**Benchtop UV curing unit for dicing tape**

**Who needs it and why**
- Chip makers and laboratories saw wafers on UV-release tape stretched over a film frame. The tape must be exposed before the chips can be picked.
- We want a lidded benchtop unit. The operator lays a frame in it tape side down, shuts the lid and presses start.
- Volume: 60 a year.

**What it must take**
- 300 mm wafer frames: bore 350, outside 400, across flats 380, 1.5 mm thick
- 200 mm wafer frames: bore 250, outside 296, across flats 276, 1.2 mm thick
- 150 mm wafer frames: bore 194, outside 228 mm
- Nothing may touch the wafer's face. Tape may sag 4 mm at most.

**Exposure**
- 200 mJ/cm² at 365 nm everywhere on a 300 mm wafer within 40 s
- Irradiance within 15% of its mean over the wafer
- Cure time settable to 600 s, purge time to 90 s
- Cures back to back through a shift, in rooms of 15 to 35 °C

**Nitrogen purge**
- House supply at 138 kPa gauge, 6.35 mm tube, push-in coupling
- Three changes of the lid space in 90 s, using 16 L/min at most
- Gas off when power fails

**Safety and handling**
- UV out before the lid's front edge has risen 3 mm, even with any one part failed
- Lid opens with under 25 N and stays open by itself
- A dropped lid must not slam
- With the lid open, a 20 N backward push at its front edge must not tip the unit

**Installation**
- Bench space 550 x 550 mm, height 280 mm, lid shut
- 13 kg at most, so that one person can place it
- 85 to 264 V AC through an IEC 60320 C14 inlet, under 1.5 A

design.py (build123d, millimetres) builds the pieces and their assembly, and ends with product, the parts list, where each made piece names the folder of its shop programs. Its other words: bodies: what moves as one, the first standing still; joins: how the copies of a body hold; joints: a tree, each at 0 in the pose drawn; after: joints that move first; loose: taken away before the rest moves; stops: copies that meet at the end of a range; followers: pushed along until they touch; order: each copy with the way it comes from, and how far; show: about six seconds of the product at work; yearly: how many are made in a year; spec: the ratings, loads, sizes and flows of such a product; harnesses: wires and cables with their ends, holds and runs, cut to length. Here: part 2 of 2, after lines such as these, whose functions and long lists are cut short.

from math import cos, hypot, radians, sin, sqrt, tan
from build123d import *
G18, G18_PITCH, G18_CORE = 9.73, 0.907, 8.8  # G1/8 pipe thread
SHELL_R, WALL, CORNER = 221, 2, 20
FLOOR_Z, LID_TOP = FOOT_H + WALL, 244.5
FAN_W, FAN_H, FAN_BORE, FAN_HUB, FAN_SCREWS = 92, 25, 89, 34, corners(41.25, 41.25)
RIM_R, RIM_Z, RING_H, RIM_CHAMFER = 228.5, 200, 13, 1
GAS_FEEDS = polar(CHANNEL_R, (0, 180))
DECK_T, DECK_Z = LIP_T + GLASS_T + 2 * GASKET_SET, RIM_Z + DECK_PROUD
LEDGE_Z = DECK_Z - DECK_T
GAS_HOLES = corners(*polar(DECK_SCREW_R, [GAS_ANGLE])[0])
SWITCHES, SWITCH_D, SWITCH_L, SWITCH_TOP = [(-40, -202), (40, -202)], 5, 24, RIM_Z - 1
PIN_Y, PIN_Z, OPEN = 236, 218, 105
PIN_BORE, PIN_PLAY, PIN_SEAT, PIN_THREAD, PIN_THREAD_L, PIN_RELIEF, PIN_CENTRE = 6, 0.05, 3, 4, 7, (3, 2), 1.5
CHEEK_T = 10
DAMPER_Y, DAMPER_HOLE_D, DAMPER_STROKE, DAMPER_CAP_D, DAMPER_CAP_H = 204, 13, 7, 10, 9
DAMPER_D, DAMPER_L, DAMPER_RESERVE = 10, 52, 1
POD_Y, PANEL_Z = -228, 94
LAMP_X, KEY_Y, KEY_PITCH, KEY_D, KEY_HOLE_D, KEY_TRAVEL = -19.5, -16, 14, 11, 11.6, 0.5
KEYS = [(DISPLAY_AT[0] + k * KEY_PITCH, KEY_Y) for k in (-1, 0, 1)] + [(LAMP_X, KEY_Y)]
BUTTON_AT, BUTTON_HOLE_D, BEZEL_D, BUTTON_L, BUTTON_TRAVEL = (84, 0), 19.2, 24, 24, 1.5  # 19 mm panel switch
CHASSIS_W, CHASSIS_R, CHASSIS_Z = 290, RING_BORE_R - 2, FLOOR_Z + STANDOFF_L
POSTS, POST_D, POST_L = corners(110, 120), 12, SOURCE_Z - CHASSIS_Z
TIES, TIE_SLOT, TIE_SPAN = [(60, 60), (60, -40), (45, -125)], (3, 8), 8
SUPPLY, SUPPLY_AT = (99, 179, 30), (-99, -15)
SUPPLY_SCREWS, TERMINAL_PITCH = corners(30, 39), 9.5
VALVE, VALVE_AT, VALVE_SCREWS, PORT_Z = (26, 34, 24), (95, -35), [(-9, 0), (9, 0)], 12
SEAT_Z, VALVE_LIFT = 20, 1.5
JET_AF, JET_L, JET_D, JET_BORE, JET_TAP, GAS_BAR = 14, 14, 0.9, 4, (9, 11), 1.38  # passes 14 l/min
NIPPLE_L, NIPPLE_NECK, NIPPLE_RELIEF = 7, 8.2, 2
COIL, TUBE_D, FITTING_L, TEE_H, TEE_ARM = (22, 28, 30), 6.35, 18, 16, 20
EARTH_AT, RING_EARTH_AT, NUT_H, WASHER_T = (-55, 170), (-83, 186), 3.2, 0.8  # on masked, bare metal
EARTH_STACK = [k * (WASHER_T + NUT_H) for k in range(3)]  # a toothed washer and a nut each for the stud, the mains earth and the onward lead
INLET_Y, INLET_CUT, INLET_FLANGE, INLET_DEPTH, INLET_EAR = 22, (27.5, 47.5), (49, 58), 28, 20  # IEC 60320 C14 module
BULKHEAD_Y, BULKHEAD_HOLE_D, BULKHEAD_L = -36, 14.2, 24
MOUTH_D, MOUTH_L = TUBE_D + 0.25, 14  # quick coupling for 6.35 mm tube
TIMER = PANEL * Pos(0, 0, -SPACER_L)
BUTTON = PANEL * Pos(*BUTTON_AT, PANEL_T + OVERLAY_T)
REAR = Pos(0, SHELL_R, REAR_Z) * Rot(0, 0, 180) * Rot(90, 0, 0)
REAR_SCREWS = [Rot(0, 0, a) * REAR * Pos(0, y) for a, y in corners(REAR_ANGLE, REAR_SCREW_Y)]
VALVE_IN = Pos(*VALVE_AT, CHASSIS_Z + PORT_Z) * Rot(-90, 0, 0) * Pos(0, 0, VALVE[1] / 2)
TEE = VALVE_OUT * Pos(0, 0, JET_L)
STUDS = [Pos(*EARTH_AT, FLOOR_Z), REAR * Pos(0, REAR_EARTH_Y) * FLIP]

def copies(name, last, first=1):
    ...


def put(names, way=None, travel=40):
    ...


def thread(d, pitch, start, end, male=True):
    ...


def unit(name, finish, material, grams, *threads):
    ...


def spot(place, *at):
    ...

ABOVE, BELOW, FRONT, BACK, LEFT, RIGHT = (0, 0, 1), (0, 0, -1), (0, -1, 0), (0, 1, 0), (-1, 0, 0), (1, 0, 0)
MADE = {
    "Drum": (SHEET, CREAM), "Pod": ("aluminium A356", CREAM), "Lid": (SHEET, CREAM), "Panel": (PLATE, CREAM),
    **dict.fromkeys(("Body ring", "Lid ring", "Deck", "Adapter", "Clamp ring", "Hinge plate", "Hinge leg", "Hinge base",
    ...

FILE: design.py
EXTRA = {"Lid": {"inside": "aluminium"}, "Hinge pin": {"threads": [thread(PIN_THREAD, 0.7, -PIN_RELIEF[1], -PIN_THREAD_L)]},
         "Tapped cheek": {"threads": [thread(PIN_THREAD, 0.7, 0, CHEEK_T - PIN_SEAT, False)]},
         "Body ring": {"threads": [thread(d, pitch, (*at, LEDGE_Z - RIM_Z), (*at, -RING_H), False)
                                   for d, pitch, at in ((DAMPER_D, 1, (0, DAMPER_Y)), *[(SWITCH_D, 0.5, at) for at in SWITCHES])]},
         "Restrictor": {"threads": [thread(G18, G18_PITCH, -NIPPLE_RELIEF, -NIPPLE_L), thread(G18, G18_PITCH, JET_L, JET_L - JET_TAP[0], False)]}}
STANDARD = {
    "Foot screw": "ISO7045 M4x16", "Post screw": "ISO7380 M4x10", "Unit screw": "ISO7045 M3x6", "Earth stud": "ISO7045 M4x20",
    "Earth nut": "ISO4032 M4", "Rear screw": "ISO7380 M4x10", "Rear nut": "ISO10511 M4", "Earth screw": "ISO7045 M4x6",
    "Inlet screw": "ISO7045 M3x10", "Inlet nut": "ISO10511 M3", "Damper nut": "ISO4035 M10x1", "Panel screw": "ISO7045 M3x10",
    "Timer screw": "ISO7045 M3x12", "Board screw": "ISO7045 M3x6", "Deck screw": "ISO10642 M3x12", "Stop screw": "ISO4762 M3x6", "Clamp screw": "ISO4762 M3x10",
    "Base screw": "ISO4762 M5x20", "Cheek screw": "ISO7380 M4x16", "Interlock nut": "ISO4035 M5x0.5", "Lid screw": "ISO7380 M4x8",
    "Striker screw": "ISO10642 M4x16", "Handle screw": "ISO4762 M4x16", "Foot nut": "ISO10511 M4", "Fan screw": "ISO7045 M4x35", "Fan nut": "ISO10511 M4",
    "Chassis standoff": "STANDOFF M4x10", "Board standoff": "STANDOFF M3x10"}
VALVE_NAME = "solenoid valve 2/2 normally closed G1/8 24 V 4 W, FKM seat"
DAMPER_NAME = "self-compensating shock absorber M10x1, 8 mm stroke, 10 J, for 42 to 500 kg effective mass, with return spring and cap"
SWITCH_NAME = "unipolar Hall switch M5x0.5, PNP normally open, 24 V 100 mA, on at 18 mT, off at 12.5 mT, with leads"
FAN_NAME = "axial fan 92 x 92 x 25, 24 V 3 W, 85 m3/h"
KEY_NAME, START_NAME = "tactile switch 12 x 12 with round cap", "momentary push button switch 19 mm 24 V"
BOUGHT = {
    "Leg screw": {"bought": "ISO10642 M4x14", "finish": "zinc steel"},  # class 10.9: they carry the lid against its stop
    "Foot": unit("screw-on rubber foot 25 x 10", "black rubber", "rubber", 6),
    "Foot sleeve": unit("spacer sleeve 6 x 4.2 x 5", "stainless steel", "stainless steel", 0.6),
    "Power supply": unit("enclosed power supply 85-264 V AC to 24 V DC 100 W with PFC and terminal cover", "aluminium", "aluminium", 520,
                         *[thread(3, 0.5, (*at, 0), (*at, 5), False) for at in SUPPLY_SCREWS]),
    "Solenoid valve": unit(VALVE_NAME, "black plastic", "brass", 170, *[thread(3, 0.5, (*at, 0), (*at, 6), False) for at in VALVE_SCREWS],
                           *[thread(G18, G18_PITCH, (0, s * VALVE[1] / 2, PORT_Z), (0, s * (VALVE[1] / 2 - 9), PORT_Z), False) for s in (-1, 1)]),
    "Valve plunger": unit(VALVE_NAME, "stainless steel", "stainless steel", 2),
    "Valve fitting": unit("push-in fitting G1/8 for 6.35 mm tube", "nickel", "brass", 12, thread(G18, G18_PITCH, 0, -6)),
    "Tee fitting": unit("swivel push-in tee G1/8 for 6.35 mm tube", "nickel", "brass", 22, thread(G18, G18_PITCH, 0, -6)),
    "Ring fitting": unit("push-in fitting M5 for 6.35 mm tube", "nickel", "brass", 8, thread(5, 0.8, 0, -4)),
    "Gas bulkhead": unit("push-in bulkhead union M14x1 for 6.35 mm tube", "nickel", "brass", 25, thread(14, 1, 0, -BULKHEAD_L)),
    "Bulkhead nut": unit("panel nut M14x1", "nickel", "brass", 4, thread(14, 1, 0, 4, False)),
    "Mains inlet": unit("IEC 60320 C14 inlet 250 V with 2-pole switch and T2A fuse", "black plastic", "PA6 V0", 35),
    "Earth washer": unit("toothed lock washer DIN 6798 A 4.3", "stainless steel", "stainless steel", 0.2),
    "Lid seal": unit("hollow silicone seal ring 440 x 4, wall 0.5, 40 Shore A", "black rubber", "silicone", 9),
    "Magnet": unit("neodymium block magnet 25 x 6 x 6", "nickel", "NdFeB", 7),
    "Interlock switch": unit(SWITCH_NAME, "stainless steel", "stainless steel", 4, thread(SWITCH_D, 0.5, 0, -SWITCH_L)),
    "Interlock magnet": {"bought": "MAGNET 5x4", "finish": "nickel", "material": "NdFeB"},  # south pole down like the catch's
    "Fan": unit(FAN_NAME, "black plastic", "PBT-GF30 V0", 60), "Fan rotor": unit(FAN_NAME, "black plastic", "PBT-GF30 V0", 35),
    "Damper": unit(DAMPER_NAME, "blackened steel", "steel", 23, thread(DAMPER_D, 1, 0, -DAMPER_L)),
    "Damper plunger": unit(DAMPER_NAME, "black plastic", "steel", 2),
    "Timer spacer": unit("nylon spacer 6 x 3.2 x 6", "white plastic", "PA6", 0.2),
    "Display": unit("LED display, three 14 mm digits, common cathode", "#3c4144 plastic", "epoxy", 6),
    "Key switch": unit(KEY_NAME, "black plastic", "PA6", 1), "Key": unit(KEY_NAME, "white plastic", "ABS", 0.5),
    "Indicator LED": unit("LED 3 mm on a spacer, 2 V 5 mA", "#d8c9a8 plastic", "epoxy", 0.2),
    "Start switch": unit(START_NAME, "chrome", "stainless steel", 18, thread(19, 1, 0, -14)),
    "Start button": unit(START_NAME, "stainless steel", "stainless steel", 3),
    "Start nut": unit("panel nut M19x1", "nickel", "brass", 4, thread(19, 1, 0, 3, False))}
LID = ["Lid-1", "Lid ring-1", "Magnet-1", "Handle-1", "Hinge plate-1", "Hinge leg-1", "Striker-1", "Striker pad-1", "Striker screw-1",
       *copies("Bush", 2), *copies("Leg screw", 2), *copies("Lid screw", 4), *copies("Bevel spacer", 2), *copies("Handle screw", 2),
       *copies("Interlock magnet", 2)]


def plug(ref, board="Timer board-1"):
    return {"board": board, "ref": ref}


def end(on, by, at, out, **more):
    return {"on": on, "by": by, "at": at, "out": out, **more}


def terminals(**places):
    """Forks under the supply's screws, counted from the middle one."""
    pins = {name: (SUPPLY_AT[0] + k * TERMINAL_PITCH, SUPPLY_AT[1] + SUPPLY[1] / 2 - 6, CHASSIS_Z + SUPPLY[2] / 2) for name, k in places.items()}
    return end("Power supply-1", "fork", [sum(v) / len(v) for v in zip(*pins.values())], BACK, pins=pins)


def lug(k, out, level=1):
    """A ring terminal between the nuts of an earth stud; the stack leaves its thickness out"""
    return end(f"Earth stud-{k}", "ring M4", spot(STUDS[k - 1], 0, 0, EARTH_STACK[level]), out, row=tuple(Plane(STUDS[k - 1]).z_dir))


def lead(name, after, a, way, b, *wires):
    return {"name": name, "after": after, "ends": {"a": a, "b": b}, "runs": [["a", *way, "b"]], "wires": wires}


def hose(name, after, a, way, b):
    return {**lead(name, after, a, way, b), "cables": [{"kind": "PU hose", "d": TUBE_D, "from": "a", "to": "b"}]}


EARTH_WIRE = "0.75 mm2 green-yellow"
HARNESSES = [
    {"name": "Mains", "after": "Rear nut-4",
     "ends": {"inlet": end("Mains inlet-1", "solder", spot(REAR, 0, INLET_Y, WALL - INLET_DEPTH), FRONT, row=RIGHT, pitch=8),
              "supply": terminals(L=-3, N=-2), "stud": lug(1, RIGHT), "plate": lug(2, RIGHT)},
     "holds": {"y": {"at": (-10, 150, 85), "along": (-0.3, -0.3, -1)},
               "post": {"tie": "Post-4", "at": (POSTS[3][0], POSTS[3][1] - POST_D / 2 - 3, 75), "along": BELOW}},
     "runs": [{"via": ["inlet", 62, "y"], "cover": "sleeve"}, {"via": ["y", 125, "post", 57, "supply"], "cover": "sleeve"},
              ["y", 100, "stud"], ["y", 90, "plate"]],
     "wires": [["L", "inlet.1", "supply.L", "0.75 mm2 brown", 1], ["N", "inlet.3", "supply.N", "0.75 mm2 blue", 1],
               ["PE", "inlet.2", "stud.1", EARTH_WIRE], ["PE", "inlet.2", "plate.1", EARTH_WIRE]]},
    lead("Supply earth", "Rear nut-4", lug(1, LEFT, 2), [115, (-90, 135, 35)], terminals(PE=-1), ["PE", "a.1", "b.PE", EARTH_WIRE]),
    lead("Ring earth", "@rim", lug(2, LEFT, 2), [135],
         end("Earth screw-1", "ring M4", (*RING_EARTH_AT, RIM_Z - RING_H - WASHER_T), RIGHT, row=BELOW), ["PE", "a.1", "b.1", EARTH_WIRE]),
    {"name": "24 V, fan and valve", "after": "Panel screw-4",
     "ends": {"supply": terminals(fan_minus=0, minus=1, plus=2, fan_plus=3), "power": plug("J1"), "drive": plug("J3"),
              "fan": end("Fan-1", "lead", (FAN_W / 4, -FAN_W / 2, FLOOR_Z + FAN_H - 3), FRONT),
              "coil": end("Solenoid valve-1", "lead", (VALVE_AT[0], VALVE_AT[1] - COIL[1] / 2, CHASSIS_Z + VALVE[2] + COIL[2] / 2), FRONT)},
     "holds": {f"t{k}": {"tie": "Chassis-1", "at": (*at, CHASSIS_Z + 3), "along": FRONT} for k, at in enumerate(TIES, 1)},
     "runs": [["supply", 170, (-40, 115, 32), (40, 100, 28), "t1", 102, "t2", 90, "t3", 145, "power"], ["coil", 125, "t3", 160, "drive"], ["t2", 55, "fan"]],
     "wires": [["+24V", "supply.plus", "power.1", "AWG20 red", 2.9], ["GND", "supply.minus", "power.2", "AWG20 black", 2.9],
               ["+24V", "supply.fan_plus", "fan.1", "AWG24 red", 0.13], ["GND", "supply.fan_minus", "fan.2", "AWG24 black", 0.13],
               ["+24V", "drive.1", "coil.1", "AWG24 red", 0.2], ["COIL", "drive.2", "coil.2", "AWG24 blue", 0.2]]},
    lead("Start", "Timer screw-6", end("Start switch-1", "solder", spot(BUTTON, 0, 0, -BUTTON_L), BACK), [70, (70, -185, PANEL_Z)], plug("J5"),
         ["START", "a.1", "b.1", "AWG24 white", 0.01], ["GND", "a.2", "b.2", "AWG24 black", 0.01]),
    {"name": "Interlock", "after": "Panel screw-4",
     "ends": {"board": plug("J4"), **{f"s{k}": end(f"Interlock switch-{k}", "lead", (*at, SWITCH_TOP - SWITCH_L), BELOW, pitch=1.4)
                                      for k, at in enumerate(SWITCHES, 1)}},
     "holds": {"y": {"at": (-10, -170, 135), "along": BELOW}},
     "runs": [["s1", 75, "y", 70, "board"], ["s2", 90, "y"]],
     "wires": [[net, f"s{k}.{pin}", f"board.{pin if k == 1 else 7 - pin}", f"AWG26 {colour}", 0.02] for k in (1, 2)
               for pin, net, colour in ((1, f"LID{k}", "black"), (2, "GND", "blue"), (3, "FEED", "brown"))]},
    lead("UV", "Panel screw-4", plug("J2"), [170, (40, -150, 100)], plug("J1", "LED board-1"),
         ["UV+", "a.1", "b.1", "AWG20 red", 2.7], ["NTC", "a.2", "b.2", "AWG22 yellow", 0.01], ["UV-", "a.3", "b.3", "AWG20 black", 2.7]),
    hose("Nitrogen in", "Rear nut-4", end("Gas bulkhead-1", "fitting", spot(REAR, 0, BULKHEAD_Y, WALL - BULKHEAD_L), FRONT), [240],
         end("Valve fitting-1", "fitting", spot(VALVE_IN, 0, 0, FITTING_L), BACK)),
    *[hose(f"Nitrogen feed {k}", "@rim", end("Tee fitting-1", "fitting", spot(TEE, out[0] * TEE_ARM, 0, TEE_H), out), [length, (0.8 * at[0], -60, 80)],
           end(f"Ring fitting-{k}", "fitting", (*at, RIM_Z - RING_H - FITTING_L), BELOW))
      for k, (at, out, length) in enumerate(zip(GAS_FEEDS, (RIGHT, LEFT), (210, 405)), 1)]]

product = {
    "name": "Tape frame UV curing system",
    "yearly": 60,
    "pieces": {**{name: {"folder": name.lower().replace(" ", "_"), "material": material, "finish": finish,
                         **EXTRA.get(name, {})} for name, (material, finish) in MADE.items()},
               **{name: {"bought": size, "finish": "stainless steel"} for name, size in STANDARD.items()}, **BOUGHT},
    "bodies": {"base": ["Drum-1"], "lid": LID, "adapter": ["Adapter-1"], "plunger": ["Damper plunger-1"],
               "fan": ["Fan rotor-1"], "start": ["Start button-1"], "valve": ["Valve plunger-1"],
               **{f"key {k}": [f"Key-{k}"] for k in range(1, 5)}},
    "joins": [
        ["Pod-1", "Drum-1", "weld"],
        ["Body ring-1", "Drum-1", "glue"], ["Lid ring-1", "Lid-1", "glue"], ["Magnet-1", "Lid ring-1", "glue"], ["Keeper-1", "Body ring-1", "glue"],
        ["Lid seal-1", "Body ring-1", "glue"],  # silicone adhesive
        ["Hinge pin-1", "Tapped cheek-1", "glue"], ["Striker screw-1", "Striker-1", "glue"],  # thread locker
        *[[c, "Hinge leg-1", "glue"] for c in copies("Leg screw", 2)],  # thread locker
        *[[c, "Handle-1", "glue"] for c in copies("Handle screw", 2)],  # thread locker
        ["Restrictor-1", "Solenoid valve-1", "glue"],  # thread sealant
        *[["Window-1", c, "glue"] for c in copies("Window gasket", 2)], ["Deck gasket-1", "Body ring-1", "glue"],  # self-adhesive
        ["Overlay-1", "Panel-1", "glue"], *[[c, "Lid ring-1", "glue"] for c in copies("Interlock magnet", 2)],
        *[[c, "Hinge leg-1", "press"] for c in copies("Bush", 2)],
        *[[c, "Chassis-1", "press"] for c in copies("Chassis standoff", 4)],
        *[[c, "Source plate-1", "press"] for c in copies("Board standoff", 8)],
        *[[c, "Timer board-1", "solder"] for c in ("Display-1", *copies("Key switch", 4), *copies("Indicator LED", 2))]],
    "joints": [
        {"name": "lid", "type": "hinge", "on": "base", "moves": "lid", "at": (0, PIN_Y, PIN_Z), "axis": LEFT, "range": [0, OPEN]},
        {"name": "damper", "type": "slide", "on": "base", "moves": "plunger", "at": (0, DAMPER_Y, RIM_Z), "axis": ABOVE,
         "range": [-DAMPER_RESERVE, DAMPER_STROKE]},
        {"name": "fan", "type": "hinge", "on": "base", "moves": "fan", "at": (0, 0, FLOOR_Z + FAN_H), "axis": ABOVE},
        {"name": "adapter", "type": "slide", "on": "base", "moves": "adapter", "at": (0, 0, DECK_Z), "axis": ABOVE, "range": [0, 25],
         "loose": True, "after": {"lid": OPEN}},  # it lifts right out
        {"name": "valve", "type": "slide", "on": "base", "moves": "valve", "at": (*VALVE_AT, CHASSIS_Z + VALVE[2]), "axis": ABOVE, "range": [0, VALVE_LIFT]},
        {"name": "start", "type": "slide", "on": "base", "moves": "start", "at": spot(BUTTON, 0, 0), "axis": BACK, "range": [0, BUTTON_TRAVEL]},
        *[{"name": f"key {k}", "type": "slide", "on": "base", "moves": f"key {k}", "at": spot(TIMER, *at, 3), "axis": BACK, "range": [0, KEY_TRAVEL]}
          for k, at in enumerate(KEYS, 1)]],
    "stops": [{"joint": "lid", "at": 0, "between": ["Lid ring-1", "Lid seal-1"]},
              {"joint": "lid", "at": OPEN, "between": ["Hinge leg-1", "Hinge base-1"]},
              {"joint": "adapter", "at": 0, "between": ["Adapter-1", "Deck-1"]}],
    "followers": [{"joint": "damper", "between": ["Damper plunger-1", "Striker-1"], "toward": 1}],
    "order": [
        put("Drum-1"), put("Pod-1", FRONT, 60),
        {"group": "valve", "steps": [put(["Solenoid valve-1", "Valve plunger-1"]), put("Valve fitting-1", BACK),
                                     put("Restrictor-1", FRONT), put("Tee fitting-1", FRONT)]},
        {"group": "chassis", "steps": [
            put("Chassis-1"), put(copies("Chassis standoff", 4), ABOVE), put("Power supply-1", ABOVE), put("@valve", ABOVE),
            put(copies("Unit screw", 6), BELOW), put(copies("Post", 4), ABOVE), put(copies("Post screw", 4), BELOW)]},
        put("Earth stud-1", BELOW), *[put(f"Earth {what}-{k}", ABOVE) for k in (1, 2, 3) for what in ("washer", "nut")],
        put(["Fan-1", "Fan rotor-1"], ABOVE, 200), put(copies("Fan screw", 4), BELOW), put(copies("Fan nut", 4), ABOVE),
        put("@chassis", ABOVE, 200), put(copies("Foot", 5), BELOW), put(copies("Foot sleeve", 5), BELOW), put(copies("Foot screw", 5), BELOW),
        put("Foot nut-1", ABOVE),
        {"group": "rear", "steps": [
            put("Rear plate-1"), put("Earth stud-2", BACK), *[put(f"Earth {what}-{k}", FRONT) for k in (4, 5, 6) for what in ("washer", "nut")],
            put("Gas bulkhead-1", BACK), put("Bulkhead nut-1", FRONT), put("Mains inlet-1", BACK),
            put(copies("Inlet screw", 2), BACK), put(copies("Inlet nut", 2), FRONT)]},
        put("@rear", BACK),
        *[put(f"Rear {what}-{k}", tuple(Plane(at).z_dir * way)) for k, at in enumerate(REAR_SCREWS, 1) for what, way in (("screw", 1), ("nut", -1))],
        {"group": "rim", "steps": [
            put("Body ring-1"), put(copies("Ring fitting", 2), BELOW), put(["Damper-1", "Damper plunger-1"], ABOVE), put("Damper nut-1", BELOW),
            put("Keeper-1", ABOVE), put(copies("Interlock switch", 2), BELOW), put(copies("Interlock nut", 2), BELOW),
            put("Earth washer-7", BELOW), put("Earth screw-1", BELOW), put("Hinge base-1", ABOVE), put(copies("Base screw", 2), BELOW),
            put("Cheek-1", RIGHT), put(copies("Cheek screw", 2), RIGHT), put("Tapped cheek-1", LEFT), put(copies("Cheek screw", 4, 3), LEFT)]},
        put("@rim", ABOVE),
        {"group": "timer", "steps": [put("Timer board-1"), put(["Display-1", *copies("Indicator LED", 2)], FRONT),
                                     *[put([f"Key switch-{k}", f"Key-{k}"], FRONT) for k in range(1, 5)]]},
        {"group": "panel", "steps": [
            put("Panel-1"), put("Overlay-1", FRONT), put(["Start switch-1", "Start button-1"], FRONT), put("Start nut-1", BACK),
            put(copies("Timer spacer", 6), BACK), put("@timer", BACK), put(copies("Timer screw", 6), BACK)]},
        put("@panel", FRONT), put(copies("Panel screw", 4), FRONT),
        {"group": "source", "steps": [put("Source plate-1"), put(copies("Board standoff", 8), BELOW)]},
        put("@source", ABOVE, 70), put(copies("Post screw", 8, 5), ABOVE), put("LED board-1", ABOVE, 60), put(copies("Board screw", 8), ABOVE),
        {"group": "deck", "steps": [put("Deck-1"), put("Window gasket-1", BELOW), put("Window-1", BELOW), put("Window gasket-2", BELOW),
                                    put("Clamp ring-1", BELOW), put(copies("Clamp screw", 12), BELOW),
                                    put(copies("Stop screw", 2), ABOVE)]},
        put("Deck gasket-1", ABOVE), put("@deck", ABOVE, 50), put(copies("Deck screw", 4), ABOVE), put("Lid seal-1", ABOVE), put("Adapter-1", ABOVE),
        {"group": "lid ring", "steps": [put("Lid ring-1"), put("Magnet-1", BELOW), put(copies("Interlock magnet", 2), ABOVE)]},
        {"group": "arm", "steps": [put("Hinge leg-1"), put("Bush-1", LEFT), put("Bush-2", RIGHT), put("Hinge plate-1", ABOVE),
                                   put(copies("Leg screw", 2), ABOVE)]},
        {"group": "lid", "steps": [
            put("Lid-1"), put("Handle-1", FRONT), put(copies("Bevel spacer", 2), BELOW), put(copies("Handle screw", 2), BACK),
            put("@arm", ABOVE), put(copies("Lid screw", 4), BELOW, 60), put("@lid ring", BELOW),
            put("Striker pad-1", BELOW, 60), put("Striker-1", BELOW, 60), put("Striker screw-1", ABOVE)]},
        put("@lid", ABOVE), put("Hinge pin-1", RIGHT, 80)],
    "harnesses": HARNESSES,
    "show": [{"move": {"lid": OPEN}, "seconds": 1.5}, {"move": {"adapter": 25}, "seconds": 0.6}, {"move": {"adapter": 0}, "seconds": 0.6},
             {"move": {"lid": 0}, "seconds": 1.5},
             *[{"move": {joint: to}, "seconds": 0.2} for joint, travel in (("key 4", KEY_TRAVEL), ("start", BUTTON_TRAVEL)) for to in (travel, 0)],
             {"move": {"valve": VALVE_LIFT}, "seconds": 0.2}, {"light": True, "move": {"fan": 1440}, "steady": True, "seconds": 1.3}],
    "spec": {"grams": 11300, "volts": 230, "watts": 84, "wafer": 300, "bar": GAS_BAR, "range_c": [15, 35], "meets": ["N2"],
             "wetted": [f"{name}-1" for name in (  # with their screws and further copies
                 "Gas bulkhead", "Valve fitting", "Solenoid valve", "Valve plunger", "Restrictor", "Tee fitting", "Ring fitting", "Body ring",
                 "Deck", "Deck gasket", "Adapter", "Window", "Window gasket", "Lid seal", "Lid ring", "Lid", "Magnet", "Interlock magnet",
                 "Keeper", "Interlock switch", "Damper", "Damper plunger", "Striker", "Striker pad")],
             "flows": [{"of": "nitrogen", "bar": GAS_BAR, "in": spot(REAR, 0, BULKHEAD_Y, MOUTH_L), "out": (*GAS_HOLES[0], DECK_Z - 1),
                        "open": {"valve": VALVE_LIFT}, "shut": {"valve": 0}, "bore": 0.8}],
             "mates": [["Deck-1", "film frame 300"], ["Adapter-1", "film frame 200"],  # the flat seats that these frames lie on
                       ["Mains inlet-1", "IEC 60320 C14"],
                       ["Gas bulkhead-1", "quick coupling 6.35", spot(REAR, 0, BULKHEAD_Y, WALL + MOUTH_L), BACK]]},
}
